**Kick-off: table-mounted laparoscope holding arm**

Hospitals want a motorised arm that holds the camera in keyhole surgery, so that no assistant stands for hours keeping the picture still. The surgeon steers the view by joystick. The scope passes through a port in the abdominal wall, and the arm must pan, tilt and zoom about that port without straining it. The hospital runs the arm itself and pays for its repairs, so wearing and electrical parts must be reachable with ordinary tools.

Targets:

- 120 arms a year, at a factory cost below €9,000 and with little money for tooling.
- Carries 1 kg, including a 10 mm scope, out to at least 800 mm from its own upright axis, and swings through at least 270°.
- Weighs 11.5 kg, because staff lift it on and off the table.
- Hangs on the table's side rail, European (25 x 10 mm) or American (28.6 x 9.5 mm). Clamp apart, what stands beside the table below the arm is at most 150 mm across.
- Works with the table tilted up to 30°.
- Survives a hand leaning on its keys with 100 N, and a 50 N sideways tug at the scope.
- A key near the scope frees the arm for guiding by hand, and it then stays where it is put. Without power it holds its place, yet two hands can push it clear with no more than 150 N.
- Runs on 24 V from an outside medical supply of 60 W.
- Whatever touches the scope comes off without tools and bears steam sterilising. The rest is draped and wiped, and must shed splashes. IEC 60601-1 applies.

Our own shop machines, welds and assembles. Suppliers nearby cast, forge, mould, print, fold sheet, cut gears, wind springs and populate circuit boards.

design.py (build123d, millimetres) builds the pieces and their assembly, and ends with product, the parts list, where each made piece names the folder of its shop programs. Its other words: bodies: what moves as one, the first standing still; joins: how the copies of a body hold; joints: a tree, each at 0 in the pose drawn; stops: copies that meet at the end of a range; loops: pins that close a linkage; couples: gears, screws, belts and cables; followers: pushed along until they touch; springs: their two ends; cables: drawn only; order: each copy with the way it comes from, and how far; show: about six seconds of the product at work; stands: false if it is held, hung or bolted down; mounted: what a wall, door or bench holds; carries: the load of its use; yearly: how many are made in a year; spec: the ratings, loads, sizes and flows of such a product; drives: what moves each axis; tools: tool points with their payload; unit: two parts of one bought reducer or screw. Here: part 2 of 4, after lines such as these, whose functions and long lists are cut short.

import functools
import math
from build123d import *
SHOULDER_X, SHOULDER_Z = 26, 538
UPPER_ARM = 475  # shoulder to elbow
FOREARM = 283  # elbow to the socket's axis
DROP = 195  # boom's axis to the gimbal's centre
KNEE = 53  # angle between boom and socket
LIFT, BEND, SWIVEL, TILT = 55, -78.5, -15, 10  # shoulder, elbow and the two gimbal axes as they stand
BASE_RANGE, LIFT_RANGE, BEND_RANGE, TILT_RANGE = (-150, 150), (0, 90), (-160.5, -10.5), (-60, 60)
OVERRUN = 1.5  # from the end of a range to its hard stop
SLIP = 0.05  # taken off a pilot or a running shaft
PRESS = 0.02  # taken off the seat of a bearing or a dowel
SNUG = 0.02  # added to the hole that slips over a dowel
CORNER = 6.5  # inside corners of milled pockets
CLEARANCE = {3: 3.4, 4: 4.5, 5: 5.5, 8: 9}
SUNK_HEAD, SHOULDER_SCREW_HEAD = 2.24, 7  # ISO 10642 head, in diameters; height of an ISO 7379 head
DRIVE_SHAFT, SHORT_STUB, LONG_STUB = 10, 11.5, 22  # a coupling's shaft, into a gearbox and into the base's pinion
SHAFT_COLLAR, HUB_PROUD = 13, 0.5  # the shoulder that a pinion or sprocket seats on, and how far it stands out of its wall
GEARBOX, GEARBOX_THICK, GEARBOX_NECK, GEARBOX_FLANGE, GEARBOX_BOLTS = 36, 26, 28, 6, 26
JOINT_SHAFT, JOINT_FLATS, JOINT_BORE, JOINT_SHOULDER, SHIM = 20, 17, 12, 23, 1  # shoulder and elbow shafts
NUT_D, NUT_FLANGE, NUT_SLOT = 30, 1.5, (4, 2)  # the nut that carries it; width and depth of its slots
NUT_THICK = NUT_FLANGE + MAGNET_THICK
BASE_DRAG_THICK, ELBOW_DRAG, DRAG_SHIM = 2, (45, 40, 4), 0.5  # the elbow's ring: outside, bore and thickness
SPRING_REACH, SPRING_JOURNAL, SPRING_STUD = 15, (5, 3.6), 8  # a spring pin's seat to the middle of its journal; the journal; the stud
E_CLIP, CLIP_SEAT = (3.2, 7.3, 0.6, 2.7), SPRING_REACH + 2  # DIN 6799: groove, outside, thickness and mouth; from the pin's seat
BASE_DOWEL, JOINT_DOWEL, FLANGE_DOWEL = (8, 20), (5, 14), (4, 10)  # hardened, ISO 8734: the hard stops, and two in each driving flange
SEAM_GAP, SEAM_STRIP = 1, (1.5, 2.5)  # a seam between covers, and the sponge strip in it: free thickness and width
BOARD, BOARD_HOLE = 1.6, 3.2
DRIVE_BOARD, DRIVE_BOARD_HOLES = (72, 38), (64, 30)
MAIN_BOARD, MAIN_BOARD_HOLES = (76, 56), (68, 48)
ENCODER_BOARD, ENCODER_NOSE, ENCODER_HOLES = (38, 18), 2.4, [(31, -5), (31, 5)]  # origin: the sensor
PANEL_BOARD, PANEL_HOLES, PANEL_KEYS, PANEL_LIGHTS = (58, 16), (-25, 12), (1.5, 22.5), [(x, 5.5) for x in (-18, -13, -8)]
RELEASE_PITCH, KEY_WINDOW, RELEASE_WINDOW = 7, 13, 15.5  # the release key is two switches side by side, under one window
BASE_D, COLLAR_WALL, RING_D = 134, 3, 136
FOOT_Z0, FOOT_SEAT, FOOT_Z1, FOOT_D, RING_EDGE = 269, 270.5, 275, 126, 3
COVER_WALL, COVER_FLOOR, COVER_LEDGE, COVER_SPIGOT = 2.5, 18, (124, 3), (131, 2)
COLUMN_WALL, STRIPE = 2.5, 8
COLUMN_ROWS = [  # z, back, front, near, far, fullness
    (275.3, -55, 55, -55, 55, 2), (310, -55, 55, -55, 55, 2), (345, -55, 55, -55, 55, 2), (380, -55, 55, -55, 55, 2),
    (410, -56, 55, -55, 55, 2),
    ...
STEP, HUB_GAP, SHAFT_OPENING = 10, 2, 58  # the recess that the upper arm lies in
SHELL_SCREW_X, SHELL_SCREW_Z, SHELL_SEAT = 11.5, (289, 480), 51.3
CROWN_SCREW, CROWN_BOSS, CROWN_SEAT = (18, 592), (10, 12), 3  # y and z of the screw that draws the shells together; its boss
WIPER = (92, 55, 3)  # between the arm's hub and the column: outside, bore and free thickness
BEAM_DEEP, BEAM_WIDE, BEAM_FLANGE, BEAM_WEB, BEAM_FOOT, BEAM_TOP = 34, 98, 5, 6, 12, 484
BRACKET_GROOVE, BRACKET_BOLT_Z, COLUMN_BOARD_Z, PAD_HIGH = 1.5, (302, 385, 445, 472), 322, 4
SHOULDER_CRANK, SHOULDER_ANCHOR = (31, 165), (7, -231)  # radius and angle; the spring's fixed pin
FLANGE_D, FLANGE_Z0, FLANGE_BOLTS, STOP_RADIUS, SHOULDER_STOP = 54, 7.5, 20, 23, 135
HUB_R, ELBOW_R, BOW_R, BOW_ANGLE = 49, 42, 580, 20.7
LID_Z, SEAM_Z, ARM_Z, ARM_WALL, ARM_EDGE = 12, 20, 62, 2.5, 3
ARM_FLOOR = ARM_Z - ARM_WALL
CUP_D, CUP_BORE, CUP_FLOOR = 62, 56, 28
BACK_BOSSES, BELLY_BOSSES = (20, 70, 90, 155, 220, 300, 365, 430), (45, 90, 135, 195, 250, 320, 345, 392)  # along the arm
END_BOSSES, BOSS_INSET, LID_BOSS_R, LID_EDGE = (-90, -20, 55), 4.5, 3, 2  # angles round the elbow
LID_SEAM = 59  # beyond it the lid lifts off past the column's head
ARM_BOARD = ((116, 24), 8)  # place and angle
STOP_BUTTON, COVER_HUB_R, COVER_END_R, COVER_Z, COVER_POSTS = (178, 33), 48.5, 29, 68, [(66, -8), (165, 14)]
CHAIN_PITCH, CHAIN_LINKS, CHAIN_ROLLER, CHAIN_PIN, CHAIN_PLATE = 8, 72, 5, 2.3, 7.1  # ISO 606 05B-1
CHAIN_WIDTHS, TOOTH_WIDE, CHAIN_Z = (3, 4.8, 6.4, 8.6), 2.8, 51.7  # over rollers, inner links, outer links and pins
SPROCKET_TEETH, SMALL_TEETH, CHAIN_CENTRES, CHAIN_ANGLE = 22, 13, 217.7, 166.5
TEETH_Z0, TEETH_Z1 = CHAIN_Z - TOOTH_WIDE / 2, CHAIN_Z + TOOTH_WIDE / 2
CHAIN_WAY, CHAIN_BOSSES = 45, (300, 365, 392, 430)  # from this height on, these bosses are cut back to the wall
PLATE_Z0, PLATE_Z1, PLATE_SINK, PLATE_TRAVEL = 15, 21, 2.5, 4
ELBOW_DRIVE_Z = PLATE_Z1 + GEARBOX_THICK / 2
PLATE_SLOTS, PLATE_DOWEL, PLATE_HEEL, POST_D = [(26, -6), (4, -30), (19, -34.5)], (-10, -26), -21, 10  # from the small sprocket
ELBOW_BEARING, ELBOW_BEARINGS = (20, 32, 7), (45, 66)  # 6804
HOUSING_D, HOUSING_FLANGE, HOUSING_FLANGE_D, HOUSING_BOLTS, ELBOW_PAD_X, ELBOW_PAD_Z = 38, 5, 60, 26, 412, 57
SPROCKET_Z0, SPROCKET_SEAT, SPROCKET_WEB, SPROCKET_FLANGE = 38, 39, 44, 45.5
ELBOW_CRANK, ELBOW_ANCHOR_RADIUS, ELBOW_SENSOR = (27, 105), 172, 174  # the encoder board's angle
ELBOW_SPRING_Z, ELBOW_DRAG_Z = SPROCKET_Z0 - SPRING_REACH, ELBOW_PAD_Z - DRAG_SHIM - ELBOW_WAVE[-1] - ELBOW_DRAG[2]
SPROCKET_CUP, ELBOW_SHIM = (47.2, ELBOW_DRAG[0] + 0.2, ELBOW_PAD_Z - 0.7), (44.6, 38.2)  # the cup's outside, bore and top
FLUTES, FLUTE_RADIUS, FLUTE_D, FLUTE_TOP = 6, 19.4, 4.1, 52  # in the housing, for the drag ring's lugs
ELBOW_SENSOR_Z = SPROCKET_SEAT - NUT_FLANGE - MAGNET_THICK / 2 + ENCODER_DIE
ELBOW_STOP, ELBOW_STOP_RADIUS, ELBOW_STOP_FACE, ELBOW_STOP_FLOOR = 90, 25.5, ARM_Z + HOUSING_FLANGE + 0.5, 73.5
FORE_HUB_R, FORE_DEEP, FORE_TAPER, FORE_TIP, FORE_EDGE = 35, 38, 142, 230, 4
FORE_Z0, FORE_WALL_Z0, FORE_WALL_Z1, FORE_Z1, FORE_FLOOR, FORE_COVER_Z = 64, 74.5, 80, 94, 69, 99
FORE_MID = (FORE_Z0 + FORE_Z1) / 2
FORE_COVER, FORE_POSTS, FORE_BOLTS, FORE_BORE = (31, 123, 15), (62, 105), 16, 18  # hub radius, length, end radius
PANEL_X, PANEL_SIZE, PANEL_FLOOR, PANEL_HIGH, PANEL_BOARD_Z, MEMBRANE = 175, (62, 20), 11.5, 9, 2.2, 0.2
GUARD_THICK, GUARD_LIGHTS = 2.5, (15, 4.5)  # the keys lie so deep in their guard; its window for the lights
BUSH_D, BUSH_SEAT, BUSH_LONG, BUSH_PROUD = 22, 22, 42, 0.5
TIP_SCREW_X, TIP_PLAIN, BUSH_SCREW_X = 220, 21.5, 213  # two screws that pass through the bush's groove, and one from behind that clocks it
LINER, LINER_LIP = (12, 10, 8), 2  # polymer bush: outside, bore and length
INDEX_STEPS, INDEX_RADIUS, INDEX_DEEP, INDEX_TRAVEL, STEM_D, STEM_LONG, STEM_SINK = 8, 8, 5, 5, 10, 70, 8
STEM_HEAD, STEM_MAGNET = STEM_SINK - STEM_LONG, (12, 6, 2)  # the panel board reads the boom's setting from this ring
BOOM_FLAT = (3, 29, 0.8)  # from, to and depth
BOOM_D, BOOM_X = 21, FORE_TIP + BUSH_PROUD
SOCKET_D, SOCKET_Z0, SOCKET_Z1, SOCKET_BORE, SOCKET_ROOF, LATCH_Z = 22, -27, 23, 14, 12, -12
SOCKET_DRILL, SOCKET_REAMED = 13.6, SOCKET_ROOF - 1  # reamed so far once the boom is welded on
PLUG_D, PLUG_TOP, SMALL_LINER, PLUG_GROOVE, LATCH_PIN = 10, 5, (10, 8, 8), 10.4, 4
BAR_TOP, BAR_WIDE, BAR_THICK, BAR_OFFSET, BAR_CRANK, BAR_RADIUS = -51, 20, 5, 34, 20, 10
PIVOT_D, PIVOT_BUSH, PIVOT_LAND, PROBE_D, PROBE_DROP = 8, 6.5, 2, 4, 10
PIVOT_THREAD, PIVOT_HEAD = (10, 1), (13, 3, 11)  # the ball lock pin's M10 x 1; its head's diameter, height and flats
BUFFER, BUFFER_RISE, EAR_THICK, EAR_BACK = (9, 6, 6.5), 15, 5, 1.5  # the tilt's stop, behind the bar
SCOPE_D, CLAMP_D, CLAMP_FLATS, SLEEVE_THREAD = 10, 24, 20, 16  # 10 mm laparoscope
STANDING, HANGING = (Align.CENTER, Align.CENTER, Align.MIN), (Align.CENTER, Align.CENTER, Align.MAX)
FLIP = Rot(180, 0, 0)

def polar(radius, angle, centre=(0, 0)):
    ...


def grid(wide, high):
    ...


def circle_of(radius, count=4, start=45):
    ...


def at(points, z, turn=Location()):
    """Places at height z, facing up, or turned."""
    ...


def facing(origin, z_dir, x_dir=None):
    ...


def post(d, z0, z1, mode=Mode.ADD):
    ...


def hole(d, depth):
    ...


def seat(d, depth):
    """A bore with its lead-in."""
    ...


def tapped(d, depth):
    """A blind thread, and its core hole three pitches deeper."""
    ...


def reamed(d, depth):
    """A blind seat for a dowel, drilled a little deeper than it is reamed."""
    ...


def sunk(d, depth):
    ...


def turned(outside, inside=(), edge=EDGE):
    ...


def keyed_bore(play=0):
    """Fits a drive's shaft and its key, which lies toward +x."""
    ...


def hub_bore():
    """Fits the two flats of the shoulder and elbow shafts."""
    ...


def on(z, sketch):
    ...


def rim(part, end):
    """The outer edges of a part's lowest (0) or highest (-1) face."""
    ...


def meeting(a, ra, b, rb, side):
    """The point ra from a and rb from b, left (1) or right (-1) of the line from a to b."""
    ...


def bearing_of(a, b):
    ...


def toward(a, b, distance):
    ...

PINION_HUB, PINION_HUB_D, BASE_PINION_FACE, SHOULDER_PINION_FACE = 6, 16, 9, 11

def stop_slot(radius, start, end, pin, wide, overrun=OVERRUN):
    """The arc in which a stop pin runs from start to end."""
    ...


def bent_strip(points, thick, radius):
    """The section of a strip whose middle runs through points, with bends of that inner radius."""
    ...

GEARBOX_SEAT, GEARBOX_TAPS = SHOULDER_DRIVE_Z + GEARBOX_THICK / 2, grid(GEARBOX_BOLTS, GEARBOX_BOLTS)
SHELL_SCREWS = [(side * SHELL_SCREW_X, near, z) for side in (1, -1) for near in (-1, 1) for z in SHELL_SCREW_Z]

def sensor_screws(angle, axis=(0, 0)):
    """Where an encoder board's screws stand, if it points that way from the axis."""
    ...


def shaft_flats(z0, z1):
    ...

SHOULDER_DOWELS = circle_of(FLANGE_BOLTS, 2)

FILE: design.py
def column_sections(wall):
    """The column's outlines from foot to crown, or those of the room inside that wall."""
    sections = []
    for below, (z, back, front, near, far, full), above in zip(COLUMN_ROWS[:1] + COLUMN_ROWS, COLUMN_ROWS,
            COLUMN_ROWS[1:] + COLUMN_ROWS[-1:]):
        lean = math.atan2(above[1] - below[1], above[0] - below[0])
        height = z - (wall if below[0] == z else wall * math.sin(lean))
        a, b = (front - back) / 2 - wall * math.cos(lean), (far - near) / 2 - wall * math.cos(lean)
        points = [polar((abs(c / a) ** full + abs(s / b) ** full) ** (-1 / full) * math.hypot(c, s), math.degrees(math.atan2(s, c)),
                        ((front + back) / 2, (far + near) / 2))
                  for c, s in ((a * x, b * y) for x, y in circle_of(1, 24, 180))]
        sections.append(Face(Wire(Edge.make_spline([Vector(x, y, height) for x, y in points], periodic=True, parameters=list(range(25))))))
    return sections


def arm_recess(wall):
    """What the upper arm sweeps between level and upright; its floor is level up to the seam, so that the front shell slides off."""
    radius, lean = HUB_R + HUB_GAP + wall, BOW_ANGLE + 2 * OVERRUN
    with BuildSketch(Plane.XZ.offset(STEP - wall)) as recess:
        with Locations((SHOULDER_X, SHOULDER_Z)):
            Circle(radius)
            Polygon(polar(radius, 180 + lean), polar(radius, lean - 93), polar(2 * radius, lean - 3, polar(radius, lean - 93)),
                    (2 * radius, 2 * radius), polar(2 * radius, 90 + lean, polar(radius, 180 + lean)), align=None)
            Rectangle(SHOULDER_X + 1 + wall, radius, align=(Align.MAX, Align.MAX))
    return recess.sketch


@functools.cache
def column_body(wall):
    """The column's outside, or the room inside that wall."""
    with BuildPart() as body:
        loft(column_sections(wall))
        extrude(arm_recess(wall), 70, dir=(0, -1, 0), mode=Mode.SUBTRACT)
    return body.part


def shaft_opening():
    """The front shell slides on over the shoulder shaft; the wiper covers the slot."""
    with BuildSketch(Plane.XZ.offset(STEP + 1)) as opening:
        with Locations((SHOULDER_X, SHOULDER_Z)):
            Circle(SHAFT_OPENING / 2)
            Rectangle(SHOULDER_X + SEAM_GAP / 2, SHAFT_OPENING, align=(Align.MAX, Align.CENTER))
    return opening.sketch


CROWN = facing((0, *CROWN_SCREW), (-1, 0, 0), (0, 0, 1))


def column_shell(side):
    boss, long = CROWN_BOSS
    with BuildPart() as room:
        add(column_body(COLUMN_WALL))
        for x, near, z in SHELL_SCREWS:  # pads that bear on the frame's flanges
            with Locations(facing((x, near * (BEAM_WIDE / 2 + 0.05), z), (0, near, 0))):
                Cylinder(4.8, 10, align=STANDING, mode=Mode.SUBTRACT)
        with Locations(CROWN):
            post(boss, -long, 4 * long, Mode.SUBTRACT)
            with Locations((0, 0, -long)):
                Box(long, boss / 2, 5 * long, align=(Align.MIN, Align.CENTER, Align.MIN), mode=Mode.SUBTRACT)
    with BuildPart() as shell:
        add(column_body(0))
        add(room.part, mode=Mode.SUBTRACT)
        split(bisect_by=Plane.YZ.offset(side * SEAM_GAP / 2), keep=Keep.TOP if side > 0 else Keep.BOTTOM)
        with Locations([(0, near * (BEAM_WIDE / 2 + 6.5), FOOT_Z0) for near in (-1, 1)]):
            Box(STRIPE + 2 * SEAM_GAP, 14, BEAM_TOP + 0.2 - FOOT_Z0, align=STANDING, mode=Mode.SUBTRACT)
        extrude(shaft_opening(), -COLUMN_WALL - 2, mode=Mode.SUBTRACT)
        with Locations([facing((x, near * SHELL_SEAT, z), (0, near, 0)) for x, near, z in SHELL_SCREWS if x * side > 0]):
            Cylinder(3.2, 8, align=STANDING, mode=Mode.SUBTRACT)
            hole(CLEARANCE[3], 4)
        with Locations(CROWN):
            post(boss - 2, *sorted((0, -side * SEAM_GAP)))  # the bosses meet, and set the strips' squeeze
            if side > 0:
                hole(4, 9)  # for a heat-set insert
            else:
                post(CLEARANCE[3], 0, CROWN_SEAT, Mode.SUBTRACT)
                post(6.4, CROWN_SEAT, 4 * long, Mode.SUBTRACT)
    return shell.part


def make_seam_seals():
    """Sponge strips stuck on the back shell's edge: the one under the shaft, and the one over the crown."""
    with BuildPart() as strips:
        with BuildSketch(Plane.YZ.offset(-SEAM_GAP / 2)):
            with Locations((0, BEAM_TOP + 0.2)):
                Rectangle(2 * BASE_D, BASE_D, align=(Align.CENTER, Align.MIN))
        extrude(amount=SEAM_STRIP[0])
        add(column_body(0), mode=Mode.INTERSECT)
        add(column_body(COLUMN_WALL), mode=Mode.SUBTRACT)
        extrude(shaft_opening(), -COLUMN_WALL - 2, mode=Mode.SUBTRACT)
    return strips.solids().sort_by(SortBy.VOLUME)


def make_stripe_seal():
    """A sponge strip stuck on the side of the frame's rib."""
    with BuildPart() as strip:
        Box(*SEAM_STRIP, BEAM_TOP + 0.2 - COLUMN_ROWS[0][0], align=STANDING)
    return strip.part


def make_column_front_shell():
    return column_shell(1)


def make_column_back_shell():
    return column_shell(-1)


# ================================================================ upper arm
ELBOW = (UPPER_ARM, 0)
BACK_CENTRE = polar(BOW_R - HUB_R, BOW_ANGLE - 90)
BELLY_CENTRE = meeting((0, 0), BOW_R + HUB_R, ELBOW, BOW_R + ELBOW_R, -1)
BACK_NORMAL = bearing_of(BACK_CENTRE, ELBOW) + math.degrees(math.acos((BOW_R - ELBOW_R) / math.dist(BACK_CENTRE, ELBOW)))


def on_arc(x, centre, radius):
    return x, centre[1] + math.sqrt(radius**2 - (x - centre[0]) ** 2)


def on_back(x, inset):
    """So far inside the arm's back, on its bow or its straight run."""
    start = polar(BOW_R - inset, BACK_NORMAL, BACK_CENTRE)
    return on_arc(x, BACK_CENTRE, BOW_R - inset) if x < start[0] else (x, start[1] - (x - start[0]) / math.tan(math.radians(BACK_NORMAL)))


ARM_BOSSES = [*(on_back(x, BOSS_INSET) for x in BACK_BOSSES), *(on_arc(x, BELLY_CENTRE, BOW_R + BOSS_INSET) for x in BELLY_BOSSES),
              *(polar(ELBOW_R - BOSS_INSET, angle, ELBOW) for angle in END_BOSSES)]
LID_DOWELS = [ARM_BOSSES[2], ARM_BOSSES[-len(END_BOSSES) - 2]]
LID_SCREWS = sorted(p for p in ARM_BOSSES if p not in LID_DOWELS)
UNDERCUT_BOSSES = [p for p in ARM_BOSSES if p[0] in CHAIN_BOSSES]
SMALL_SPROCKET_AXIS, ELBOW_ANCHOR = (polar(r, CHAIN_ANGLE, ELBOW) for r in (CHAIN_CENTRES, ELBOW_ANCHOR_RADIUS))
*PLATE_POSTS, JACK_DOWEL = [(SMALL_SPROCKET_AXIS[0] + x, SMALL_SPROCKET_AXIS[1] + y) for x, y in (*PLATE_SLOTS, PLATE_DOWEL)]
ARM_BOARD_PADS = [polar(x, ARM_BOARD[1], polar(y, ARM_BOARD[1] + 90, ARM_BOARD[0])) for x, y in grid(*DRIVE_BOARD_HOLES)]
ARM_RIBS = [  # ends, width and top: for the drive plate, the spring's pin and the encoder board
    ((JACK_DOWEL, PLATE_POSTS[2]), POST_D, PLATE_Z1), ((PLATE_POSTS[0], ELBOW_ANCHOR), POST_D + 2, SPROCKET_Z0),
    (sensor_screws(ELBOW_SENSOR, ELBOW), 8, ELBOW_SENSOR_Z)]
HOUSING_SCREWS, FORE_DOWELS = circle_of(HOUSING_BOLTS), circle_of(FORE_BOLTS, 2, 90)
ELBOW_HOUSING = dict(
    outside=[(HOUSING_D - SLIP, ELBOW_BEARINGS[0], ARM_Z), (HOUSING_FLANGE_D, ARM_Z, ARM_Z + HOUSING_FLANGE),
             (HOUSING_D - 1, ARM_Z + HOUSING_FLANGE, ELBOW_BEARINGS[1] + ELBOW_BEARING[2])],
    inside=[(ELBOW_BEARING[1] - PRESS, ELBOW_BEARINGS[0], ELBOW_BEARINGS[0] + ELBOW_BEARING[2]),
            (28, ELBOW_BEARINGS[0] + ELBOW_BEARING[2], ELBOW_BEARINGS[1]),
            (ELBOW_BEARING[1] - PRESS, ELBOW_BEARINGS[1], ELBOW_BEARINGS[1] + ELBOW_BEARING[2])], edge=0.3)
ELBOW_SHAFT_Z0, ELBOW_SHAFT_Z1 = SPROCKET_SEAT - NUT_THICK, FORE_WALL_Z1 + 4
ELBOW_SHAFT = dict(outside=[(JOINT_SHAFT, ELBOW_SHAFT_Z0, ELBOW_BEARINGS[1] + ELBOW_BEARING[2]),
                            (JOINT_SHOULDER - SLIP, ELBOW_BEARINGS[1] + ELBOW_BEARING[2], FORE_WALL_Z1),
                            (40, FORE_WALL_Z1, ELBOW_SHAFT_Z1)],
                   inside=[(JOINT_BORE, ELBOW_SHAFT_Z0, ELBOW_SHAFT_Z1)])
pitch_radius = lambda teeth: CHAIN_PITCH / 2 / math.sin(math.pi / teeth)
tip_diameter = lambda teeth: round(2 * pitch_radius(teeth) + 3.5)
ELBOW_SPROCKET = dict(outside=[(65, SPROCKET_Z0, SPROCKET_FLANGE), (SPROCKET_CUP[0], SPROCKET_FLANGE, TEETH_Z0),
                               (tip_diameter(SPROCKET_TEETH), TEETH_Z0, TEETH_Z1), (SPROCKET_CUP[0], TEETH_Z1, SPROCKET_CUP[2])],
                      inside=[(NUT_D + 1, SPROCKET_Z0, SPROCKET_SEAT), (16, SPROCKET_SEAT, SPROCKET_WEB),
                              (HOUSING_D + 1, SPROCKET_WEB, ELBOW_DRAG_Z), (SPROCKET_CUP[1], ELBOW_DRAG_Z, SPROCKET_CUP[2])], edge=0.3)
SMALL_HUB = (ELBOW_DRIVE_Z + GEARBOX_THICK / 2 + HUB_PROUD, ARM_FLOOR - 1)
SMALL_SET_SCREW = (TEETH_Z1 + SMALL_HUB[1]) / 2
SMALL_SPROCKET = dict(outside=[(PINION_HUB_D + 2, SMALL_HUB[0], TEETH_Z0), (tip_diameter(SMALL_TEETH), TEETH_Z0, TEETH_Z1),
                               (PINION_HUB_D + 2, TEETH_Z1, SMALL_HUB[1])], inside=[(DRIVE_SHAFT, *SMALL_HUB)])


def arm_outline(inset=0):
    """Two hubs, a hollow belly, and a bowed back that runs out straight to the elbow."""
    hub, end, normal = HUB_R - inset, ELBOW_R - inset, BACK_NORMAL
    with BuildSketch() as outline:
        with BuildLine():
            belly = RadiusArc(toward((0, 0), BELLY_CENTRE, hub), toward(ELBOW, BELLY_CENTRE, end), BOW_R + inset)
            elbow = ThreePointArc(belly @ 1, polar(end, 0, ELBOW), polar(end, normal, ELBOW))
            straight = Line(elbow @ 1, polar(BOW_R - inset, normal, BACK_CENTRE))
            back = RadiusArc(straight @ 1, polar(hub, 90 + BOW_ANGLE), inset - BOW_R)
            ThreePointArc(back @ 1, (-hub, 0), belly @ 0)
        make_face()
    return outline.sketch


def arm_room():
    with BuildSketch() as room:
        add(arm_outline(ARM_WALL))
        with Locations(ARM_BOSSES):
            Circle(LID_BOSS_R, mode=Mode.SUBTRACT)
        fillet([v for v in room.vertices() if any(abs(math.dist((v.X, v.Y), p) - LID_BOSS_R) < 0.01
                                                  for p in ARM_BOSSES) and arm_outline(ARM_WALL).wire().distance_to(v) < 0.01], CORNER)
    return room.sketch


def rib(ends, wide):
    with BuildSketch() as outline:
        SlotCenterPoint((Vector(ends[0]) + Vector(ends[1])) / 2, ends[1], wide)
    return outline.sketch


def deep_room():
    """The room as far as the floor is thin; it is thicker round the elbow."""
    with BuildSketch() as room:
        add(arm_room())
        split(bisect_by=Plane.YZ.offset(ELBOW_PAD_X), keep=Keep.BOTTOM)
        fillet(room.vertices().group_by(Axis.X)[-1], CORNER)
    return room.sketch


def chain_way():
    """What is cut off the bosses beside the chain, which then runs 4.5 or more from the walls."""
    with BuildSketch() as way:
        with Locations(UNDERCUT_BOSSES):
            Circle(2 * CORNER)
        add(arm_outline(ARM_WALL), mode=Mode.INTERSECT)
    return way.sketch


def make_upper_arm():
    with BuildPart() as arm:
        extrude(on(SEAM_Z, arm_outline()), ARM_Z - SEAM_Z)
        fillet(rim(arm, -1), ARM_EDGE)
        extrude(on(SEAM_Z, arm_room()), ELBOW_PAD_Z - SEAM_Z, mode=Mode.SUBTRACT)
        extrude(on(ELBOW_PAD_Z, deep_room()), ARM_FLOOR - ELBOW_PAD_Z, dir=(0, 0, 1), mode=Mode.SUBTRACT)
        extrude(on(CHAIN_WAY, chain_way()), ELBOW_PAD_Z - CHAIN_WAY, dir=(0, 0, 1), mode=Mode.SUBTRACT)
        for d, z, points in ((CUP_D, SEAM_Z, [(0, 0)]), (8, ARM_FLOOR - PAD_HIGH, ARM_BOARD_PADS), (POST_D + 2, PLATE_Z1, PLATE_POSTS[:1])):
            with Locations(at(points, 0)):
                post(d, z, ARM_FLOOR)
        for ends, wide, top in ARM_RIBS:
            extrude(on(top, rib(ends, wide)), ARM_FLOOR - top)
        post(CUP_BORE, CUP_FLOOR, ARM_Z, Mode.SUBTRACT)  # takes the shoulder screws, under the white cover
        with Locations(at([(0, 0)], SEAM_Z, FLIP)):
            seat(JOINT_SHAFT, CUP_FLOOR - SEAM_Z)
        with Locations(at([ELBOW], ARM_Z)):
            seat(HOUSING_D, ARM_Z - ELBOW_PAD_Z)
        with BuildSketch(Plane.XY.offset(ARM_Z)):
            SlotCenterPoint(polar(CUP_BORE / 2, 15), polar(CUP_BORE / 2 + 8, 15), 14)  # the harness leaves the cup
        extrude(amount=-25, mode=Mode.SUBTRACT)
        for d, points in ((CLEARANCE[5], circle_of(FLANGE_BOLTS, start=0)), (JOINT_DOWEL[0] + SNUG, SHOULDER_DOWELS)):
            with Locations(at(points, CUP_FLOOR)):
                hole(d, CUP_FLOOR - SEAM_Z)
        for d, points in ((3, [(UPPER_ARM + x, y) for x, y in HOUSING_SCREWS]), (25, [STOP_BUTTON]), (8.5, COVER_POSTS),
                          (3, ARM_BOARD_PADS), (JOINT_DOWEL[0] + SLIP, [polar(ELBOW_STOP_RADIUS, ELBOW_STOP, ELBOW)])):
            with Locations(at(points, ARM_Z)):
                hole(d, ARM_WALL + PAD_HIGH)
        for d, depth, z, points in ((3, 10, SEAM_Z, LID_SCREWS), (4, 10, PLATE_Z1, PLATE_POSTS), (6, SPRING_STUD + 2, SPROCKET_Z0, [ELBOW_ANCHOR]),
                                    (3, 6, ELBOW_SENSOR_Z, ARM_RIBS[-1][0])):
            with Locations(at(points, z, FLIP)):
                tapped(d, depth)
        with Locations(at(LID_DOWELS, SEAM_Z, FLIP)):
            reamed(3 - PRESS, 6.5)
        with Locations(at([JACK_DOWEL], PLATE_Z1, FLIP)):
            reamed(JOINT_DOWEL[0] - PRESS, JOINT_DOWEL[1] - 5)
    return arm.part


def lid_outline(side):
    with BuildSketch() as outline:
        add(arm_outline())
        split(bisect_by=Plane.YZ.offset(LID_SEAM + side * SEAM_GAP / 2), keep=Keep.TOP if side > 0 else Keep.BOTTOM)
    return outline.sketch


@functools.cache
def whole_lid():
    with BuildPart() as lid:
        extrude(on(LID_Z, arm_outline()), SEAM_Z - LID_Z)
        fillet(rim(lid, 0), LID_EDGE)
        extrude(on(LID_Z + ARM_WALL, arm_room()), SEAM_Z - LID_Z, mode=Mode.SUBTRACT)
        post(FLANGE_D + 1, LID_Z, SEAM_Z, Mode.SUBTRACT)
        with Locations(at(LID_SCREWS + COVER_POSTS, LID_Z, FLIP)):
            sunk(3, SEAM_Z - LID_Z)
        with Locations(at(LID_DOWELS, SEAM_Z)):
            reamed(3.1, 4)
    return lid.part


def arm_lid(side):
    with BuildPart() as lid:
        add(whole_lid())
        extrude(lid_outline(side), ARM_Z, dir=(0, 0, 1), mode=Mode.INTERSECT)
    return lid.part


def make_lid_seal():
    """A sponge strip stuck on the hub lid's edge."""
    with BuildPart() as strip:
        add(whole_lid())
        with Locations((LID_SEAM - SEAM_GAP / 2, 0)):
            Box(SEAM_STRIP[0], 4 * HUB_R, ARM_Z, align=(Align.MIN, Align.CENTER, Align.MIN), mode=Mode.INTERSECT)
    return strip.part


def make_wiper():
    """Stuck on the hub lid and squeezed by a third, it closes the gap to the column all round the shaft's opening."""
    return ring(*WIPER)


def make_hub_lid():
    return arm_lid(-1)


def make_upper_arm_lid():
    """Screwed down all round, it closes the link into a box; it comes off with the arm in place, for drive, chain, spring and boards."""
    return arm_lid(1)


def shoulder_cover_outline(inset=0):
    back_r, belly_r = 1100, 450
    back = meeting((0, 0), back_r - COVER_HUB_R, STOP_BUTTON, back_r - COVER_END_R, -1)
    belly = meeting((0, 0), belly_r + COVER_HUB_R, STOP_BUTTON, belly_r + COVER_END_R, -1)
    hub, end = COVER_HUB_R - inset, COVER_END_R - inset
    with BuildSketch() as outline:
        with BuildLine():
            lower = RadiusArc(toward((0, 0), belly, hub), toward(STOP_BUTTON, belly, end), belly_r + inset)
            nose = ThreePointArc(lower @ 1, polar(end, 0, STOP_BUTTON), toward(STOP_BUTTON, back, -end))
            upper = RadiusArc(nose @ 1, toward((0, 0), back, -hub), inset - back_r)
            ThreePointArc(upper @ 1, (-hub, 0), lower @ 0)
        make_face()
    return outline.sketch


def cover_posts(points, z0, z1):
    """Posts with heat-set inserts, for screws from the far side."""
    with Locations(at(points, 0)):
        post(8, z0, z1)
        post(4, z0, z0 + 9, Mode.SUBTRACT)


def make_shoulder_cover():
    with BuildPart() as cover:
        extrude(on(ARM_Z, shoulder_cover_outline()), COVER_Z - ARM_Z)
        fillet(rim(cover, -1), 4)
        extrude(on(ARM_Z, shoulder_cover_outline(COVER_WALL)), COVER_Z - COVER_WALL - ARM_Z, mode=Mode.SUBTRACT)
        post(CUP_BORE - 0.5, ARM_Z - 3, COVER_Z - COVER_WALL)  # centres it in the cup
        post(CUP_BORE - 4.5, ARM_Z - 3, COVER_Z - COVER_WALL, Mode.SUBTRACT)
        cover_posts(COVER_POSTS, LID_Z + ARM_WALL, COVER_Z - COVER_WALL)
        with Locations(at([STOP_BUTTON], COVER_Z)):
            hole(16.2, COVER_WALL)  # 16 mm panel button
    return cover.part


def make_elbow_housing():
    with BuildPart() as housing:
        revolve(turned(**ELBOW_HOUSING), Axis.Z)
        with Locations(at(HOUSING_SCREWS, ARM_Z + HOUSING_FLANGE)):
            sunk(3, HOUSING_FLANGE)
        with Locations(at([polar(ELBOW_STOP_RADIUS, ELBOW_STOP)], ARM_Z + HOUSING_FLANGE)):
            hole(JOINT_DOWEL[0] - PRESS, HOUSING_FLANGE)
        with PolarLocations(FLUTE_RADIUS, FLUTES):
            post(FLUTE_D, ELBOW_BEARINGS[0], FLUTE_TOP, Mode.SUBTRACT)
    return housing.part


def make_elbow_drag_ring():
    """Keyed in the housing's flutes, it drags on the floor of the sprocket's cup with 5.3 N m (0.3 x 830 N x 21.3 mm)."""
    outside, bore, thick = ELBOW_DRAG
    with BuildPart() as ring:
        with BuildSketch() as outline:
            Circle(outside / 2)
            Circle(bore / 2, mode=Mode.SUBTRACT)
            with PolarLocations(FLUTE_RADIUS, FLUTES):
                Circle(FLUTE_D / 2 - SLIP)
            fillet(outline.vertices().filter_by(lambda v: abs(math.hypot(v.X, v.Y) - bore / 2) < 0.01), 1.1)
        extrude(amount=thick)
    return ring.part


def make_elbow_shaft():
    """Its far end is threaded M20 x 1 for the magnet nut."""
    with BuildPart() as shaft:
        revolve(turned(**ELBOW_SHAFT), Axis.Z)
        shaft_flats(ELBOW_SHAFT_Z0, SPROCKET_WEB + SHIM / 2)
        for d, points in ((CLEARANCE[3], circle_of(FORE_BOLTS)), (FLANGE_DOWEL[0] + SNUG, FORE_DOWELS)):
            with Locations(at(points, ELBOW_SHAFT_Z1)):
                hole(d, ELBOW_SHAFT_Z1 - FORE_WALL_Z1)
    return shaft.part


def tooth_gaps(teeth):
    """ISO 606: a seat for the roller and two flanks; one gap lies on +x."""
    centre, seat_r, flank_r, opening = (pitch_radius(teeth), 0), CHAIN_ROLLER / 2 + 0.1, 0.12 * CHAIN_ROLLER * (teeth + 2), 115 + 45 / teeth
    tip = meeting((0, 0), tip_diameter(teeth) / 2 + 0.1, polar(seat_r + flank_r, opening, centre), flank_r, -1)
    with BuildSketch() as gap:
        with BuildLine():
            seat_arc = RadiusArc((centre[0] - seat_r, 0), polar(seat_r, opening, centre), seat_r)
            RadiusArc(seat_arc @ 1, tip, -flank_r)
            Line(tip, (tip[0] + 2, 0))
            mirror(about=Plane.XZ)
        make_face()
    with BuildSketch() as gaps:
        with PolarLocations(0, teeth):
            add(gap.sketch)
    return gaps.sketch


def make_elbow_sprocket():
    """Its flange is the spring's crank; its cup shuts the drag ring off from the chain."""
    with BuildPart() as sprocket:
        revolve(turned(**ELBOW_SPROCKET), Axis.Z)
        extrude(on(TEETH_Z0, tooth_gaps(SPROCKET_TEETH)), TOOTH_WIDE, dir=(0, 0, 1), mode=Mode.SUBTRACT)
        extrude(on(SPROCKET_Z0, hub_bore()), SPROCKET_WEB - SPROCKET_Z0, mode=Mode.SUBTRACT)
        with Locations(at([polar(*ELBOW_CRANK)], SPROCKET_FLANGE)):
            hole(6, SPROCKET_FLANGE - SPROCKET_Z0)
    return sprocket.part


def make_small_sprocket():
    with BuildPart() as sprocket:
        revolve(turned(**SMALL_SPROCKET), Axis.Z)
        extrude(on(TEETH_Z0, tooth_gaps(SMALL_TEETH)), TOOTH_WIDE, dir=(0, 0, 1), mode=Mode.SUBTRACT)
        extrude(on(SMALL_HUB[0], keyed_bore()), SMALL_HUB[1] - SMALL_HUB[0], mode=Mode.SUBTRACT)
        with Locations(facing((0, 0, SMALL_SET_SCREW), (0, 1, 0))):
            hole(3, PINION_HUB_D)
    return sprocket.part


JACK = facing((PLATE_HEEL, PLATE_DOWEL[1], (PLATE_Z0 + PLATE_Z1) / 2), (-1, 0, 0))

def make_drive_plate():
    """Carries the elbow's drive. A jack screw in its heel bears on a dowel of the arm and draws the chain tight."""
    side = GEARBOX / 2 + 0.5
    with BuildPart() as plate:
        with BuildSketch(Plane.XY.offset(PLATE_Z0)) as outline:
            Polygon((PLATE_HEEL, -33), (16, -41), (27, -41), (34, -12), (34, 0), (side, side), (PLATE_HEEL, side), align=None)
            fillet(outline.vertices(), 2)
        extrude(amount=PLATE_Z1 - PLATE_Z0)
        for wide, deep, points in ((8.2, PLATE_SINK, PLATE_SLOTS), (CLEARANCE[4], PLATE_Z1 - PLATE_Z0, PLATE_SLOTS),
                                   (JOINT_DOWEL[0] + 2 * SLIP, PLATE_Z1 - PLATE_Z0, [PLATE_DOWEL])):
            with BuildSketch(Plane.XY.offset(PLATE_Z0)):
                with Locations(points):
                    SlotCenterToCenter(PLATE_TRAVEL, wide)
            extrude(amount=deep, mode=Mode.SUBTRACT)
        with Locations(at(GEARBOX_TAPS, PLATE_Z0, FLIP)):
            sunk(4, PLATE_Z1 - PLATE_Z0)
        with Locations(JACK):
            hole(3, PLATE_DOWEL[0] - PLATE_HEEL)
    return plate.part


# ================================================================ forearm and boom
FORE_FLANK_R = (FORE_TAPER**2 + (FORE_DEEP / 2) ** 2 - FORE_HUB_R**2) / (2 * FORE_HUB_R - FORE_DEEP)
FORE_FLANK = (FORE_TAPER, FORE_DEEP / 2 + FORE_FLANK_R)
TIP_GROOVE = (TIP_SCREW_X - BOOM_X - 1.55, TIP_SCREW_X - BOOM_X + 1.55)
INDEX_BUSH = dict(outside=[(FORE_BORE - 0.5, -BUSH_LONG, -BUSH_SEAT), (BUSH_D - SLIP, -BUSH_SEAT, TIP_GROOVE[0]), (BUSH_D - 3.1, *TIP_GROOVE),
                           (BUSH_D - SLIP, TIP_GROOVE[1], 0)],
                  inside=[(STEM_D + 0.3, -BUSH_LONG, LINER_LIP - BUSH_LONG), (LINER[0], LINER_LIP - BUSH_LONG, 0)], edge=0.3)
TIP_SCREWS = [(TIP_SCREW_X, side * BUSH_D / 2) for side in (-1, 1)]
BOOM = dict(outside=[(BOOM_D, 0, FOREARM - BOOM_X)], inside=[(STEM_D, 0, STEM_SINK), (0, STEM_SINK, FOREARM - BOOM_X)], edge=0.3)
SOCKET = dict(outside=[(SOCKET_D, SOCKET_Z0, SOCKET_Z1)], edge=0.8,
              inside=[(SOCKET_BORE, SOCKET_Z0, SOCKET_REAMED), (SOCKET_DRILL, SOCKET_REAMED, SOCKET_ROOF), (0, SOCKET_ROOF, SOCKET_Z1)])
LATCH_SEAT, LATCH_FLAT = SOCKET_D / 2 - 0.8, 12
PANEL_PLACE, PLUG_POCKET_DEEP = facing((PANEL_X, PANEL_FLOOR, FORE_MID), (0, 1, 0), (1, 0, 0)), 6


def forearm_outline(inset=0, tip=FORE_TIP):
    with BuildSketch() as outline:
        with BuildLine():
            flank = RadiusArc(toward((0, 0), FORE_FLANK, FORE_HUB_R - inset), (FORE_TAPER, FORE_DEEP / 2 - inset), -FORE_FLANK_R - inset)
            Polyline(flank @ 1, (tip, FORE_DEEP / 2 - inset), (tip, 0))
            RadiusArc((inset - FORE_HUB_R, 0), flank @ 0, FORE_HUB_R - inset)
            mirror(about=Plane.XZ)
        make_face()
        fillet(outline.vertices().group_by(Axis.X)[-1].filter_by(lambda v: abs(v.Y) > 1), FORE_EDGE + 2)
    return outline.sketch


def forearm_cover_outline(inset=0):
    hub, long, end = FORE_COVER
    radius = 900
    flank = meeting((0, 0), radius + hub, (long, 0), radius + end, 1)
    with BuildSketch() as outline:
        with BuildLine():
            side = RadiusArc(toward((0, 0), flank, hub - inset), toward((long, 0), flank, end - inset), -radius - inset)
            RadiusArc((inset - hub, 0), side @ 0, hub - inset)
            RadiusArc(side @ 1, (long + end - inset, 0), end - inset)
            mirror(about=Plane.XZ)
        make_face()
    return outline.sketch


def plug_pocket():
    """Under the panel: room for its plug and lead."""
    with BuildSketch(Plane(PANEL_PLACE)) as pocket:
        with Locations((-17, 0)):
            RectangleRounded(28, 10, 3.1)
    return pocket.sketch


def elbow_stop():
    return stop_slot(ELBOW_STOP_RADIUS, *(ELBOW_STOP - end for end in BEND_RANGE[::-1]), JOINT_DOWEL[0], 8)


def make_forearm():
    with BuildPart() as arm:
        extrude(on(FORE_Z0, forearm_outline()), FORE_Z1 - FORE_Z0, dir=(0, 0, 1))
        fillet(rim(arm, 0) + rim(arm, -1), FORE_EDGE)
        extrude(on(FORE_WALL_Z1, forearm_cover_outline(4)), FORE_Z1 - FORE_WALL_Z1, dir=(0, 0, 1), mode=Mode.SUBTRACT)
        with BuildSketch(Plane.XY.offset(FORE_FLOOR)) as well:
            add(forearm_cover_outline(4))
            split(bisect_by=Plane.YZ.offset(HOUSING_FLANGE_D / 2 + 4))
            fillet(well.vertices().group_by(Axis.X)[0], CORNER)
        extrude(amount=FORE_WALL_Z1 - FORE_FLOOR, dir=(0, 0, 1), mode=Mode.SUBTRACT)
        post(HOUSING_FLANGE_D + 1, FORE_Z0, ELBOW_STOP_FACE, Mode.SUBTRACT)  # room for the elbow's housing
        post(HOUSING_D + 1, FORE_Z0, FORE_WALL_Z0, Mode.SUBTRACT)
        extrude(on(ELBOW_STOP_FACE, elbow_stop()), ELBOW_STOP_FLOOR - ELBOW_STOP_FACE, dir=(0, 0, 1), mode=Mode.SUBTRACT)
        with Locations((0, 0, FORE_WALL_Z1)):
            seat(JOINT_SHOULDER, FORE_WALL_Z1 - FORE_WALL_Z0)
            with Locations(circle_of(FORE_BOLTS)):
                hole(3, FORE_WALL_Z1 - FORE_WALL_Z0)
            with Locations(FORE_DOWELS):
                hole(FLANGE_DOWEL[0] - PRESS, FORE_WALL_Z1 - FORE_WALL_Z0)
        with Locations(at([(x, 0) for x in FORE_POSTS], FORE_Z0, FLIP)):
            sunk(3, FORE_FLOOR - FORE_Z0)
        with Locations(facing((FORE_TIP, 0, FORE_MID), (1, 0, 0))):
            seat(BUSH_D, BUSH_SEAT - BUSH_PROUD)
            hole(FORE_BORE, FORE_TIP - FORE_COVER[1])
        with Locations(at(TIP_SCREWS, FORE_Z1)):
            sunk(3, TIP_PLAIN)  # the thread begins past the bush
            hole(3, FORE_Z1 - FORE_Z0)
        with Locations(Pos(BUSH_SCREW_X, 0, FORE_Z0) * FLIP):
            sunk(4, 6)
        with BuildSketch(Plane(PANEL_PLACE)):
            RectangleRounded(*PANEL_SIZE, 3.1)
        extrude(amount=PANEL_HIGH, mode=Mode.SUBTRACT)
        extrude(plug_pocket(), -PLUG_POCKET_DEEP, mode=Mode.SUBTRACT)
    return arm.part


def make_forearm_cover():
    with BuildPart() as cover:
        extrude(on(FORE_Z1, forearm_cover_outline()), FORE_COVER_Z - FORE_Z1, dir=(0, 0, 1))
        fillet(rim(cover, -1), 3.5)
        extrude(on(FORE_Z1 - 2, forearm_cover_outline(4.25)), 2, dir=(0, 0, 1))  # lip in the forearm's pocket
        extrude(on(FORE_Z1 - 2, forearm_cover_outline(6)), FORE_COVER_Z - FORE_Z1, dir=(0, 0, 1), mode=Mode.SUBTRACT)
        cover_posts([(x, 0) for x in FORE_POSTS], FORE_FLOOR, FORE_COVER_Z - 2)
    return cover.part


def panel_outline():
    with BuildSketch() as outline:
        RectangleRounded(PANEL_SIZE[0] - 0.3, PANEL_SIZE[1] - 0.3, 3)
    return outline.sketch


def key_windows():
    with BuildSketch() as windows:
        with Locations((PANEL_KEYS[0], 0)):
            Circle(KEY_WINDOW / 2)
        with Locations((PANEL_KEYS[1], 0)):
            SlotOverall(RELEASE_WINDOW, KEY_WINDOW, rotation=90)
    return windows.sketch


def make_panel_bezel():
    roof, board_top = PANEL_HIGH - 1.5, PANEL_BOARD_Z + BOARD
    with BuildPart() as bezel:
        extrude(panel_outline(), PANEL_HIGH)
        with BuildSketch():
            RectangleRounded(PANEL_BOARD[0] + 0.5, PANEL_BOARD[1] + 0.5, 2)
        extrude(amount=roof, mode=Mode.SUBTRACT)
        with Locations([(x, 0) for x in PANEL_HOLES]):
            post(5, board_top, roof)
            post(1.8, board_top, PANEL_HIGH, Mode.SUBTRACT)
        extrude(on(roof, key_windows()), PANEL_HIGH - roof, mode=Mode.SUBTRACT)
        with Locations(at(PANEL_LIGHTS, PANEL_HIGH)):
            hole(2.5, PANEL_HIGH - roof)
    return bezel.part


def make_key_guard():
    """A leaning hand bears on it; only a fingertip reaches a key."""
    with BuildPart() as guard:
        extrude(panel_outline(), GUARD_THICK)
        fillet(rim(guard, -1), 1)
        extrude(key_windows(), GUARD_THICK, mode=Mode.SUBTRACT)
        with BuildSketch():
            with Locations(PANEL_LIGHTS[1]):
                SlotOverall(*GUARD_LIGHTS)
        extrude(amount=GUARD_THICK, mode=Mode.SUBTRACT)
    return guard.part


def make_panel_membrane():
    """It flexes over the keys; its print leaves clear windows over keys and lights."""
    with BuildPart() as membrane:
        with BuildSketch():
            RectangleRounded(PANEL_SIZE[0] - 1, PANEL_SIZE[1] - 1, 3)
        extrude(amount=MEMBRANE)
    return membrane.part


def index_slot():
    with BuildSketch() as slot:
        SlotCenterPoint((INDEX_RADIUS - 1, 0), (INDEX_RADIUS + 0.5, 0), 3 + SLIP)
    return slot.sketch


def make_index_bush():
    """Two liners, far apart, carry the boom's moment; the slots are radial, so that the dowels take its torque alone."""
    with BuildPart() as bush:
        revolve(turned(**INDEX_BUSH), Axis.Z)
        with BuildSketch():
            with PolarLocations(0, INDEX_STEPS):
                add(index_slot())
        extrude(amount=-INDEX_DEEP, mode=Mode.SUBTRACT)
        with Locations(facing((0, -BUSH_D / 2, BUSH_SCREW_X - BOOM_X), (0, -1, 0))):
            hole(4, BUSH_D / 2)
    return bush.part


def make_boom():
    """Its end is coped to the socket and welded; the weld is ground to a blend."""
    with BuildPart() as boom:
        revolve(turned(**BOOM), Axis.Z)
        with Locations(Pos(0, 0, FOREARM - BOOM_X) * Rot(0, -KNEE, 0)):
            Cylinder(SOCKET_D / 2, 4 * SOCKET_D, mode=Mode.SUBTRACT)
        start, end, deep = BOOM_FLAT
        with Locations([facing((0, side * (BOOM_D / 2 - deep), (start + end) / 2), (0, side, 0), (0, 0, 1)) for side in (-1, 1)]):
            Box(end - start, BOOM_D, deep, align=STANDING, mode=Mode.SUBTRACT)
        with Locations(Pos(0, 0, STEM_SINK) * FLIP):
            tapped(8, 15)
        with Locations(FLIP):
            with PolarLocations(INDEX_RADIUS, 2):
                hole(3 - PRESS, 6)
    return boom.part


def make_socket():
    with BuildPart() as socket:
        revolve(turned(**SOCKET), Axis.Z)
        with Locations(facing((0, LATCH_SEAT, LATCH_Z), (0, 1, 0), (1, 0, 0))):
            Box(SOCKET_D, LATCH_FLAT, 2, align=STANDING, mode=Mode.SUBTRACT)
            hole(8, LATCH_SEAT)
    return socket.part


# ================================================================ universal joint
PLUG_SHOULDER = SOCKET_Z0 - 0.3
CAP_D, CAP_TOP, CAP_SINK = SOCKET_BORE - 0.7, PLUG_TOP + 5, (SUNK_HEAD * 4 - CLEARANCE[4]) / 2
PLUG_STEP, LATCH_GROOVE = SOCKET_Z0 + LINER[2], (LATCH_Z - LATCH_PIN / 2 - 0.2, LATCH_Z + LATCH_PIN / 2)
PLUG = dict(outside=[(8 - SLIP, BAR_TOP - BAR_THICK, BAR_TOP), (13, BAR_TOP, PLUG_SHOULDER), (PLUG_D - SLIP, PLUG_SHOULDER, PLUG_STEP),
                     (PLUG_D - SLIP, PLUG_STEP, PLUG_STEP + 2, SMALL_LINER[1] - SLIP), (SMALL_LINER[1] - SLIP, PLUG_STEP + 2, PLUG_TOP)], edge=0.2)
PLUG_SLEEVE = dict(outside=[(SOCKET_BORE - SLIP, SOCKET_Z0, LATCH_GROOVE[0]), (PLUG_GROOVE, *LATCH_GROOVE),
                            (SOCKET_BORE - SLIP, LATCH_GROOVE[1], PLUG_TOP - 2), (SOCKET_BORE - SLIP, PLUG_TOP - 2, PLUG_TOP - 0.5, CAP_D - 0.2)],
                   inside=[(LINER[0], SOCKET_Z0, PLUG_STEP), (PLUG_D + 0.5, PLUG_STEP, PLUG_STEP + 2.5),
                           (SMALL_LINER[1] + 0.7, PLUG_STEP + 2.5, PLUG_TOP - SMALL_LINER[2]),
                           (SMALL_LINER[0], PLUG_TOP - SMALL_LINER[2], PLUG_TOP - 0.5)], edge=0.15)
PLUG_CAP = dict(outside=[(CAP_D, PLUG_TOP, PLUG_TOP + 1), (CAP_D, PLUG_TOP + 1, CAP_TOP, 9.6)],
                inside=[(CLEARANCE[4], PLUG_TOP, CAP_TOP - CAP_SINK), (CLEARANCE[4], CAP_TOP - CAP_SINK, CAP_TOP, SUNK_HEAD * 4)], edge=0.05)
STOP_PIN = dict(outside=[(BUFFER[1] - SLIP, -BAR_THICK, BUFFER[2]), (BUFFER[1] + 1, BUFFER[2], BUFFER[2] + 1)], edge=0.3)
PROBE_TIP = dict(outside=[(PROBE_D - SLIP, -BAR_THICK, 4), (PROBE_D - SLIP, 4, 14, 2)], edge=0.3)
BAR_END = -DROP - PROBE_DROP - 4.5
BAR_MIDDLE = [(BAR_WIDE / 2, BAR_TOP - BAR_THICK / 2), (BAR_THICK / 2 - BAR_OFFSET + BAR_CRANK, BAR_TOP - BAR_THICK / 2),
              (BAR_THICK / 2 - BAR_OFFSET, BAR_TOP - BAR_THICK / 2 - BAR_CRANK), (BAR_THICK / 2 - BAR_OFFSET, BAR_END)]
HUB_END = BAR_THICK - BAR_OFFSET + 1.2  # the clamp's hub, behind the flange of its bush
BUSH_END, LAND_END = HUB_END + PIVOT_BUSH + 0.3, HUB_END + PIVOT_BUSH + PIVOT_LAND
SCOPE_CLAMP = dict(  # inside: the bush's seat, a ring into which the bush's end swells, the land that the pin's balls catch behind, their room
    outside=[(2 * BUFFER_RISE, HUB_END, HUB_END + EAR_THICK), (14, HUB_END + EAR_THICK, -CLAMP_D / 2 + 1), (CLAMP_D, -CLAMP_D / 2 + 1, CLAMP_D / 2 - 1)],
    inside=[(PIVOT_D + 2, HUB_END, BUSH_END - 2), (PIVOT_D + 2.4, BUSH_END - 2, BUSH_END), (PIVOT_D + 0.2, BUSH_END, LAND_END),
            (PIVOT_D + 2.4, LAND_END, LAND_END + 4), (PIVOT_D + 0.2, LAND_END + 4, LAND_END + 6), (0, LAND_END + 6, CLAMP_D / 2 - 1)], edge=0.3)
CLAMP_THREAD, CLAMP_TAPER = (1, CLAMP_FLATS / 2), (-7, 13)  # along the scope: M16 x 1; a 60 degree seat from there down to that bore
SLEEVE = dict(outside=[(CLAMP_TAPER[1] + 0.2, -8.5, -7.2, 14.7), (14.7, -7.2, -6), (13, -6, 3.5), (SLEEVE_THREAD, 3.5, 9), (14.4, 9, 11.5),
                       (19, 11.5, 17)],
              inside=[(SCOPE_D, -8.5, -3), (SCOPE_D, -3, -1, SCOPE_D + 0.3), (SCOPE_D + 0.3, -1, 17)], edge=0.3)  # only the fingers touch
SLEEVE_SLITS = (2, 1)  # wide, up to


def make_joint_plug():
    with BuildPart() as plug:
        revolve(turned(**PLUG), Axis.Z)
        with Locations((0, 0, PLUG_TOP)):
            tapped(4, 9)
    return plug.part


def make_plug_sleeve():
    """It stands still in the socket, on the latch's pin; the plug turns in its two liners."""
    with BuildPart() as sleeve:
        revolve(turned(**PLUG_SLEEVE), Axis.Z)
    return sleeve.part


def make_plug_cap():
    """It hangs on the end of the upper liner, and its cone lifts the latch on the way in."""
    with BuildPart() as cap:
        revolve(turned(**PLUG_CAP), Axis.Z)
    return cap.part


def make_gimbal_bar():
    with BuildPart() as bar:
        extrude(Plane.YZ * bent_strip(BAR_MIDDLE, BAR_THICK, BAR_RADIUS), BAR_WIDE / 2, both=True)
        fillet(bar.edges().filter_by(Axis.Z).group_by(Axis.Y)[-1] + bar.edges().filter_by(Axis.Y).group_by(Axis.Z)[0], BAR_WIDE / 2 - 1)
        with Locations((0, 0, BAR_TOP)):
            hole(8, BAR_THICK)
        for d, z in ((PIVOT_THREAD[0], -DROP), (PROBE_D, -DROP - PROBE_DROP), (BUFFER[1], BUFFER_RISE - DROP)):
            with Locations(facing((0, -BAR_OFFSET, z), (0, -1, 0))):
                hole(d, BAR_THICK)
    return bar.part


def make_probe_tip():
    """Touched to the trocar to teach the pivot point."""
    with BuildPart() as tip:
        revolve(turned(**PROBE_TIP), Axis.Z)
    return tip.part


def make_stop_pin():
    """Welded into the bar and ground flush; it carries the buffer."""
    with BuildPart() as pin:
        revolve(turned(**STOP_PIN), Axis.Z)
    return pin.part


def clamp_ears():
    """One or the other meets the buffer at each end of the tilt; the probe tip stays clear of them."""
    face, hub = BUFFER_RISE * math.cos(math.radians(TILT_RANGE[1])) - BUFFER[0] / 2, SCOPE_CLAMP["outside"][1][0] / 2
    with BuildSketch() as ears:
        Circle(hub)
        with Locations((0, EAR_BACK)):
            Rectangle(2 * BUFFER_RISE + 2, face + EAR_BACK, align=(Align.CENTER, Align.MAX))
        fillet(ears.vertices().filter_by(lambda v: abs(v.X) < hub and abs(v.Y) > 1), 3.1)
    return ears.sketch


def make_scope_clamp():
    """z is the gimbal's second axis; the scope passes along x."""
    start, bore = CLAMP_TAPER
    with BuildPart() as clamp:
        revolve(turned(**SCOPE_CLAMP), Axis.Z)
        with Locations([(side * (CLAMP_FLATS + CLAMP_D) / 2, 0) for side in (-1, 1)]):
            Box(CLAMP_D, CLAMP_D, CLAMP_D, mode=Mode.SUBTRACT)
        with BuildSketch(Plane.XY.offset(HUB_END)):
            Circle(2 * BUFFER_RISE)
            add(clamp_ears(), mode=Mode.SUBTRACT)
        extrude(amount=EAR_THICK, mode=Mode.SUBTRACT)
        with Locations(facing((0, 0, 0), (1, 0, 0))):
            post(SLEEVE_THREAD, *CLAMP_THREAD, Mode.SUBTRACT)
            post(SLEEVE_THREAD - 1, start, CLAMP_THREAD[0], Mode.SUBTRACT)
            post(bore, -CLAMP_FLATS / 2, start, Mode.SUBTRACT)
            with Locations((0, 0, start)):
                Cone(bore / 2, (SLEEVE_THREAD - 1) / 2, (SLEEVE_THREAD - 1 - bore) / 2 * math.sqrt(3), align=HANGING, mode=Mode.SUBTRACT)
    return clamp.part


def make_tension_sleeve():
    """Screwed in by its knurled head, its four fingers run up the clamp's taper and close on the scope."""
    wide, end = SLEEVE_SLITS
    with BuildPart() as sleeve:
        revolve(turned(**SLEEVE), Axis.Z)
        with Locations([Pos(0, 0, end) * Rot(0, 0, turn) for turn in (0, 90)]):
            Box(wide, 2 * SLEEVE_THREAD, 2 * SLEEVE_THREAD, align=HANGING, mode=Mode.SUBTRACT)
    return sleeve.part


# ================================================================ boards
def board(size, holes, d=BOARD_HOLE, middle=(0, 0)):
    with BuildPart() as part:
        with BuildSketch():
            with Locations(middle):
                RectangleRounded(*size, 2)
            with Locations(holes):
                Circle(d / 2, mode=Mode.SUBTRACT)
        extrude(amount=BOARD)
    return part.part


def make_main_board():
    return board(MAIN_BOARD, grid(*MAIN_BOARD_HOLES))


def make_drive_board():
    return board(DRIVE_BOARD, grid(*DRIVE_BOARD_HOLES))


def make_encoder_board():
    return board(ENCODER_BOARD, ENCODER_HOLES, middle=(ENCODER_BOARD[0] / 2 - ENCODER_NOSE, 0))


def make_panel_board():
    return board(PANEL_BOARD, [(x, 0) for x in PANEL_HOLES], 2.4)


# ================================================================ springs
SPRINGS = {  # wire, outside, active coils, free length; ends closed and ground
    "Shoulder spring": (3.4, 22.5, 29, 220), "Elbow spring": (2.2, 15, 30, 138), "Boom spring": (1.6, 16.2, 5, 33)}
# A balancer's spring lies on two equal drawbars, whose heads squeeze it as their eyes are pulled apart: it has no hook to break
DRAWBARS = {"Shoulder": (3, 13.5, 188), "Elbow": (1.5, 9.5, 141)}  # thickness; width inside the spring; from the eye to the spring's far end
DRAW_SHANK, DRAW_TAPER, DRAW_HEAD, DRAW_NOSE, DRAW_PLAY, SETTING_PIN = (8, 65), 5, 5, 5.5, 0.2, 3
BALANCER_PINS = {"Shoulder": (polar(SHOULDER_CRANK[0], SHOULDER_CRANK[1] + LIFT), SHOULDER_ANCHOR),
                 "Elbow": (polar(ELBOW_CRANK[0], ELBOW_CRANK[1] + BEND, ELBOW), ELBOW_ANCHOR)}  # crank and anchor
SPANS = {axis: math.dist(*pins) for axis, pins in BALANCER_PINS.items()}
FITTED = {**{f"{axis} spring": 2 * reach - SPANS[axis] for axis, (*_, reach) in DRAWBARS.items()}, "Boom spring": -STEM_HEAD - BUSH_LONG}


def ring(d, bore, long):
    with BuildPart() as part:
        post(d, 0, long)
        post(bore, 0, long, Mode.SUBTRACT)
    return part.part


def spring(name):
    wire, outside, *_ = SPRINGS[name]
    return ring(outside, outside - 2 * wire, FITTED[name])


def make_shoulder_spring():
    return spring("Shoulder spring")


def make_elbow_spring():
    return spring("Elbow spring")


def make_boom_spring():
    return spring("Boom spring")


def drawbar_outline(axis):
    """From its eye along +x: a shank that slides through the other bar's seat, a blade that guides the coils, and the head."""
    thick, blade, reach = DRAWBARS[axis]
    (shank, taper), neck, head = DRAW_SHANK, reach + thick, SPRINGS[f"{axis} spring"][1]
    side = [(0, shank), (taper, shank), (taper + DRAW_TAPER, blade), (neck, blade), (neck, head), (neck + DRAW_HEAD, head)]
    with BuildSketch() as outline:
        Polygon(*((x, -wide / 2) for x, wide in side), *((x, wide / 2) for x, wide in side[::-1]), align=None)
        with Locations((-DRAW_NOSE, 0)):
            RectangleRounded(4 * DRAW_NOSE, shank, 3.5, align=(Align.MIN, Align.CENTER))
        fillet(outline.vertices().group_by(Axis.X)[-1], 1.5)
    return outline.sketch


def drawbar(axis):
    """A pin in the small hole holds the spring squeezed until both eyes are on."""
    thick, _, reach = DRAWBARS[axis]
    with BuildPart() as bar:
        extrude(drawbar_outline(axis), thick)
        with Locations((0, 0, thick)):
            hole(SPRING_JOURNAL[0], thick)
        with Locations((round(SPANS[axis] - reach - thick - SETTING_PIN / 2, 1), 0, thick)):
            hole(SETTING_PIN, thick)
    return bar.part


def seat_window(axis):
    """For its own bar's blade, toward +y, and the other bar's shank."""
    thick, blade, _ = DRAWBARS[axis]
    with BuildSketch() as window:
        Rectangle(DRAW_SHANK[0] + DRAW_PLAY, 2 * thick + 2 * SLIP + DRAW_PLAY)
        with Locations((0, SLIP + thick / 2)):
            Rectangle(blade + DRAW_PLAY, thick + DRAW_PLAY)
    return window.sketch


def spring_seat(axis):
    with BuildPart() as disc:
        post(SPRINGS[f"{axis} spring"][1], 0, DRAWBARS[axis][0])
        extrude(seat_window(axis), DRAWBARS[axis][0], mode=Mode.SUBTRACT)
    return disc.part


def make_shoulder_drawbar():
    return drawbar("Shoulder")


def make_elbow_drawbar():
    return drawbar("Elbow")


def make_shoulder_spring_seat():
    return spring_seat("Shoulder")


def make_elbow_spring_seat():
    return spring_seat("Elbow")


# ================================================================ bought: fasteners and bearings
def hex_socket(across, top, deep):
    with BuildSketch(Plane.XY.offset(top)) as socket:
        RegularPolygon(across / 2, 6, major_radius=False)
    extrude(socket.sketch, -deep, mode=Mode.SUBTRACT)


def make_screw(kind, d, long):
    """ISO 4762 cap, ISO 7380 button, ISO 10642 countersunk, ISO 4026 set screw, or a pan head tapping screw."""
    shank = [(0.78 * d, -long, 0.11 * d - long, d)]
    steps, key, deep = {
        "ISO4762": ([(d, 0.11 * d - long, 0), (1.5 * d + 1, 0, d)], 0.8 * d, 0.55 * d),
        "ISO7380": ([(d, 0.11 * d - long, 0), (1.9 * d, 0, 0.1 * d), (1.9 * d, 0.1 * d, 0.35 * d, 1.5 * d),
                     (1.5 * d, 0.35 * d, 0.55 * d, 0.85 * d)], 0.63 * d, 0.35 * d),
        "ISO10642": ([(d, 0.11 * d - long, (1 - SUNK_HEAD) * d / 2), (d, (1 - SUNK_HEAD) * d / 2, 0, SUNK_HEAD * d)], 0.63 * d, 0.42 * d),
        "ISO4026": ([(d, 0.11 * d - long, 0)], 0.5 * d, 0.4 * d),
        "TAPPING": ([(d, 0.11 * d - long, 0), (1.9 * d, 0, 0.45 * d), (1.9 * d, 0.45 * d, 0.83 * d, 1.25 * d)], 0.6 * d, 0.4 * d)}[kind]
    with BuildPart() as screw:
        revolve(turned(shank + steps, edge=0.02 * d if kind != "ISO4762" else 0.08 * d), Axis.Z)
        hex_socket(key, steps[-1][2], deep)
    return screw.part


def make_shoulder_screw(d, long):
    """ISO 7379, M8; the shoulder stands on z = 0."""
    with BuildPart() as screw:
        revolve(turned([(8, -13, 0), (d - SLIP, 0, long), (16, long, long + SHOULDER_SCREW_HEAD)], edge=0.3), Axis.Z)
        hex_socket(5, long + SHOULDER_SCREW_HEAD, 4.2)
    return screw.part


def make_e_clip():
    """DIN 6799; its mouth opens toward -x."""
    groove, outside, thick, mouth = E_CLIP
    with BuildPart() as clip:
        post(outside, 0, thick)
        post(groove, 0, thick, Mode.SUBTRACT)
        Box(outside, mouth, thick, align=(Align.MAX, Align.CENTER, Align.MIN), mode=Mode.SUBTRACT)
    return clip.part


def make_turned(*outside, inside=(), edge=0.3):
    with BuildPart() as part:
        revolve(turned(outside, inside, edge), Axis.Z)
    return part.part


def make_hardened_dowel(d, long):
    """ISO 8734; its lead stands on z = 0."""
    lead = 0.2 * d if d > 5 else 0.8
    with BuildPart() as dowel:
        post(d, lead, long)
        fillet(rim(dowel, -1), 0.08 * d)
        Cone(d / 2 - lead * math.tan(math.radians(15)), d / 2, lead, align=STANDING)
    return dowel.part


def make_bearing(bore, outside, wide):
    """The outer ring with its seals, and the inner ring."""
    parting = bore + 0.3 * (outside - bore)
    return make_turned((outside, 0, wide), inside=[(parting + 0.02, 0, wide)]), make_turned((parting, 0, wide), inside=[(bore, 0, wide)])


def make_locknut(thread, d, face, high):
    """A slotted round nut; its bearing face lies on z = 0."""
    with BuildPart() as nut:
        revolve(turned([(d, -high, -1), (face, -1, 0)], [(thread, -high, 0)], 0.3), Axis.Z)
        with PolarLocations(d / 2, 4):
            Box(d / 8, d / 8, 3 * high, mode=Mode.SUBTRACT)
    return nut.part


def make_wave_spring(outside, bore, strip, turns, waves, high):
    """At its working height and 0.2 into the ring that it presses."""
    rise = (high + 0.2 - turns * strip) / 2
    wave = lambda d: Edge.make_spline([(*polar(d / 2, a), rise - rise * math.cos(math.radians(waves * a))) for a in range(0, 360, 9)],
                                      periodic=True)
    turn = Face.make_surface_from_curves(wave(bore), wave(outside))
    with BuildPart() as part:
        extrude([Pos(0, 0, k * strip) * turn for k in range(turns)], strip - 0.02, dir=(0, 0, 1))
        with Locations(at([polar((outside + bore) / 4, 360 / waves)], strip / 2)):
            Cylinder(1, (turns - 1) * strip, align=STANDING)
    return part.part
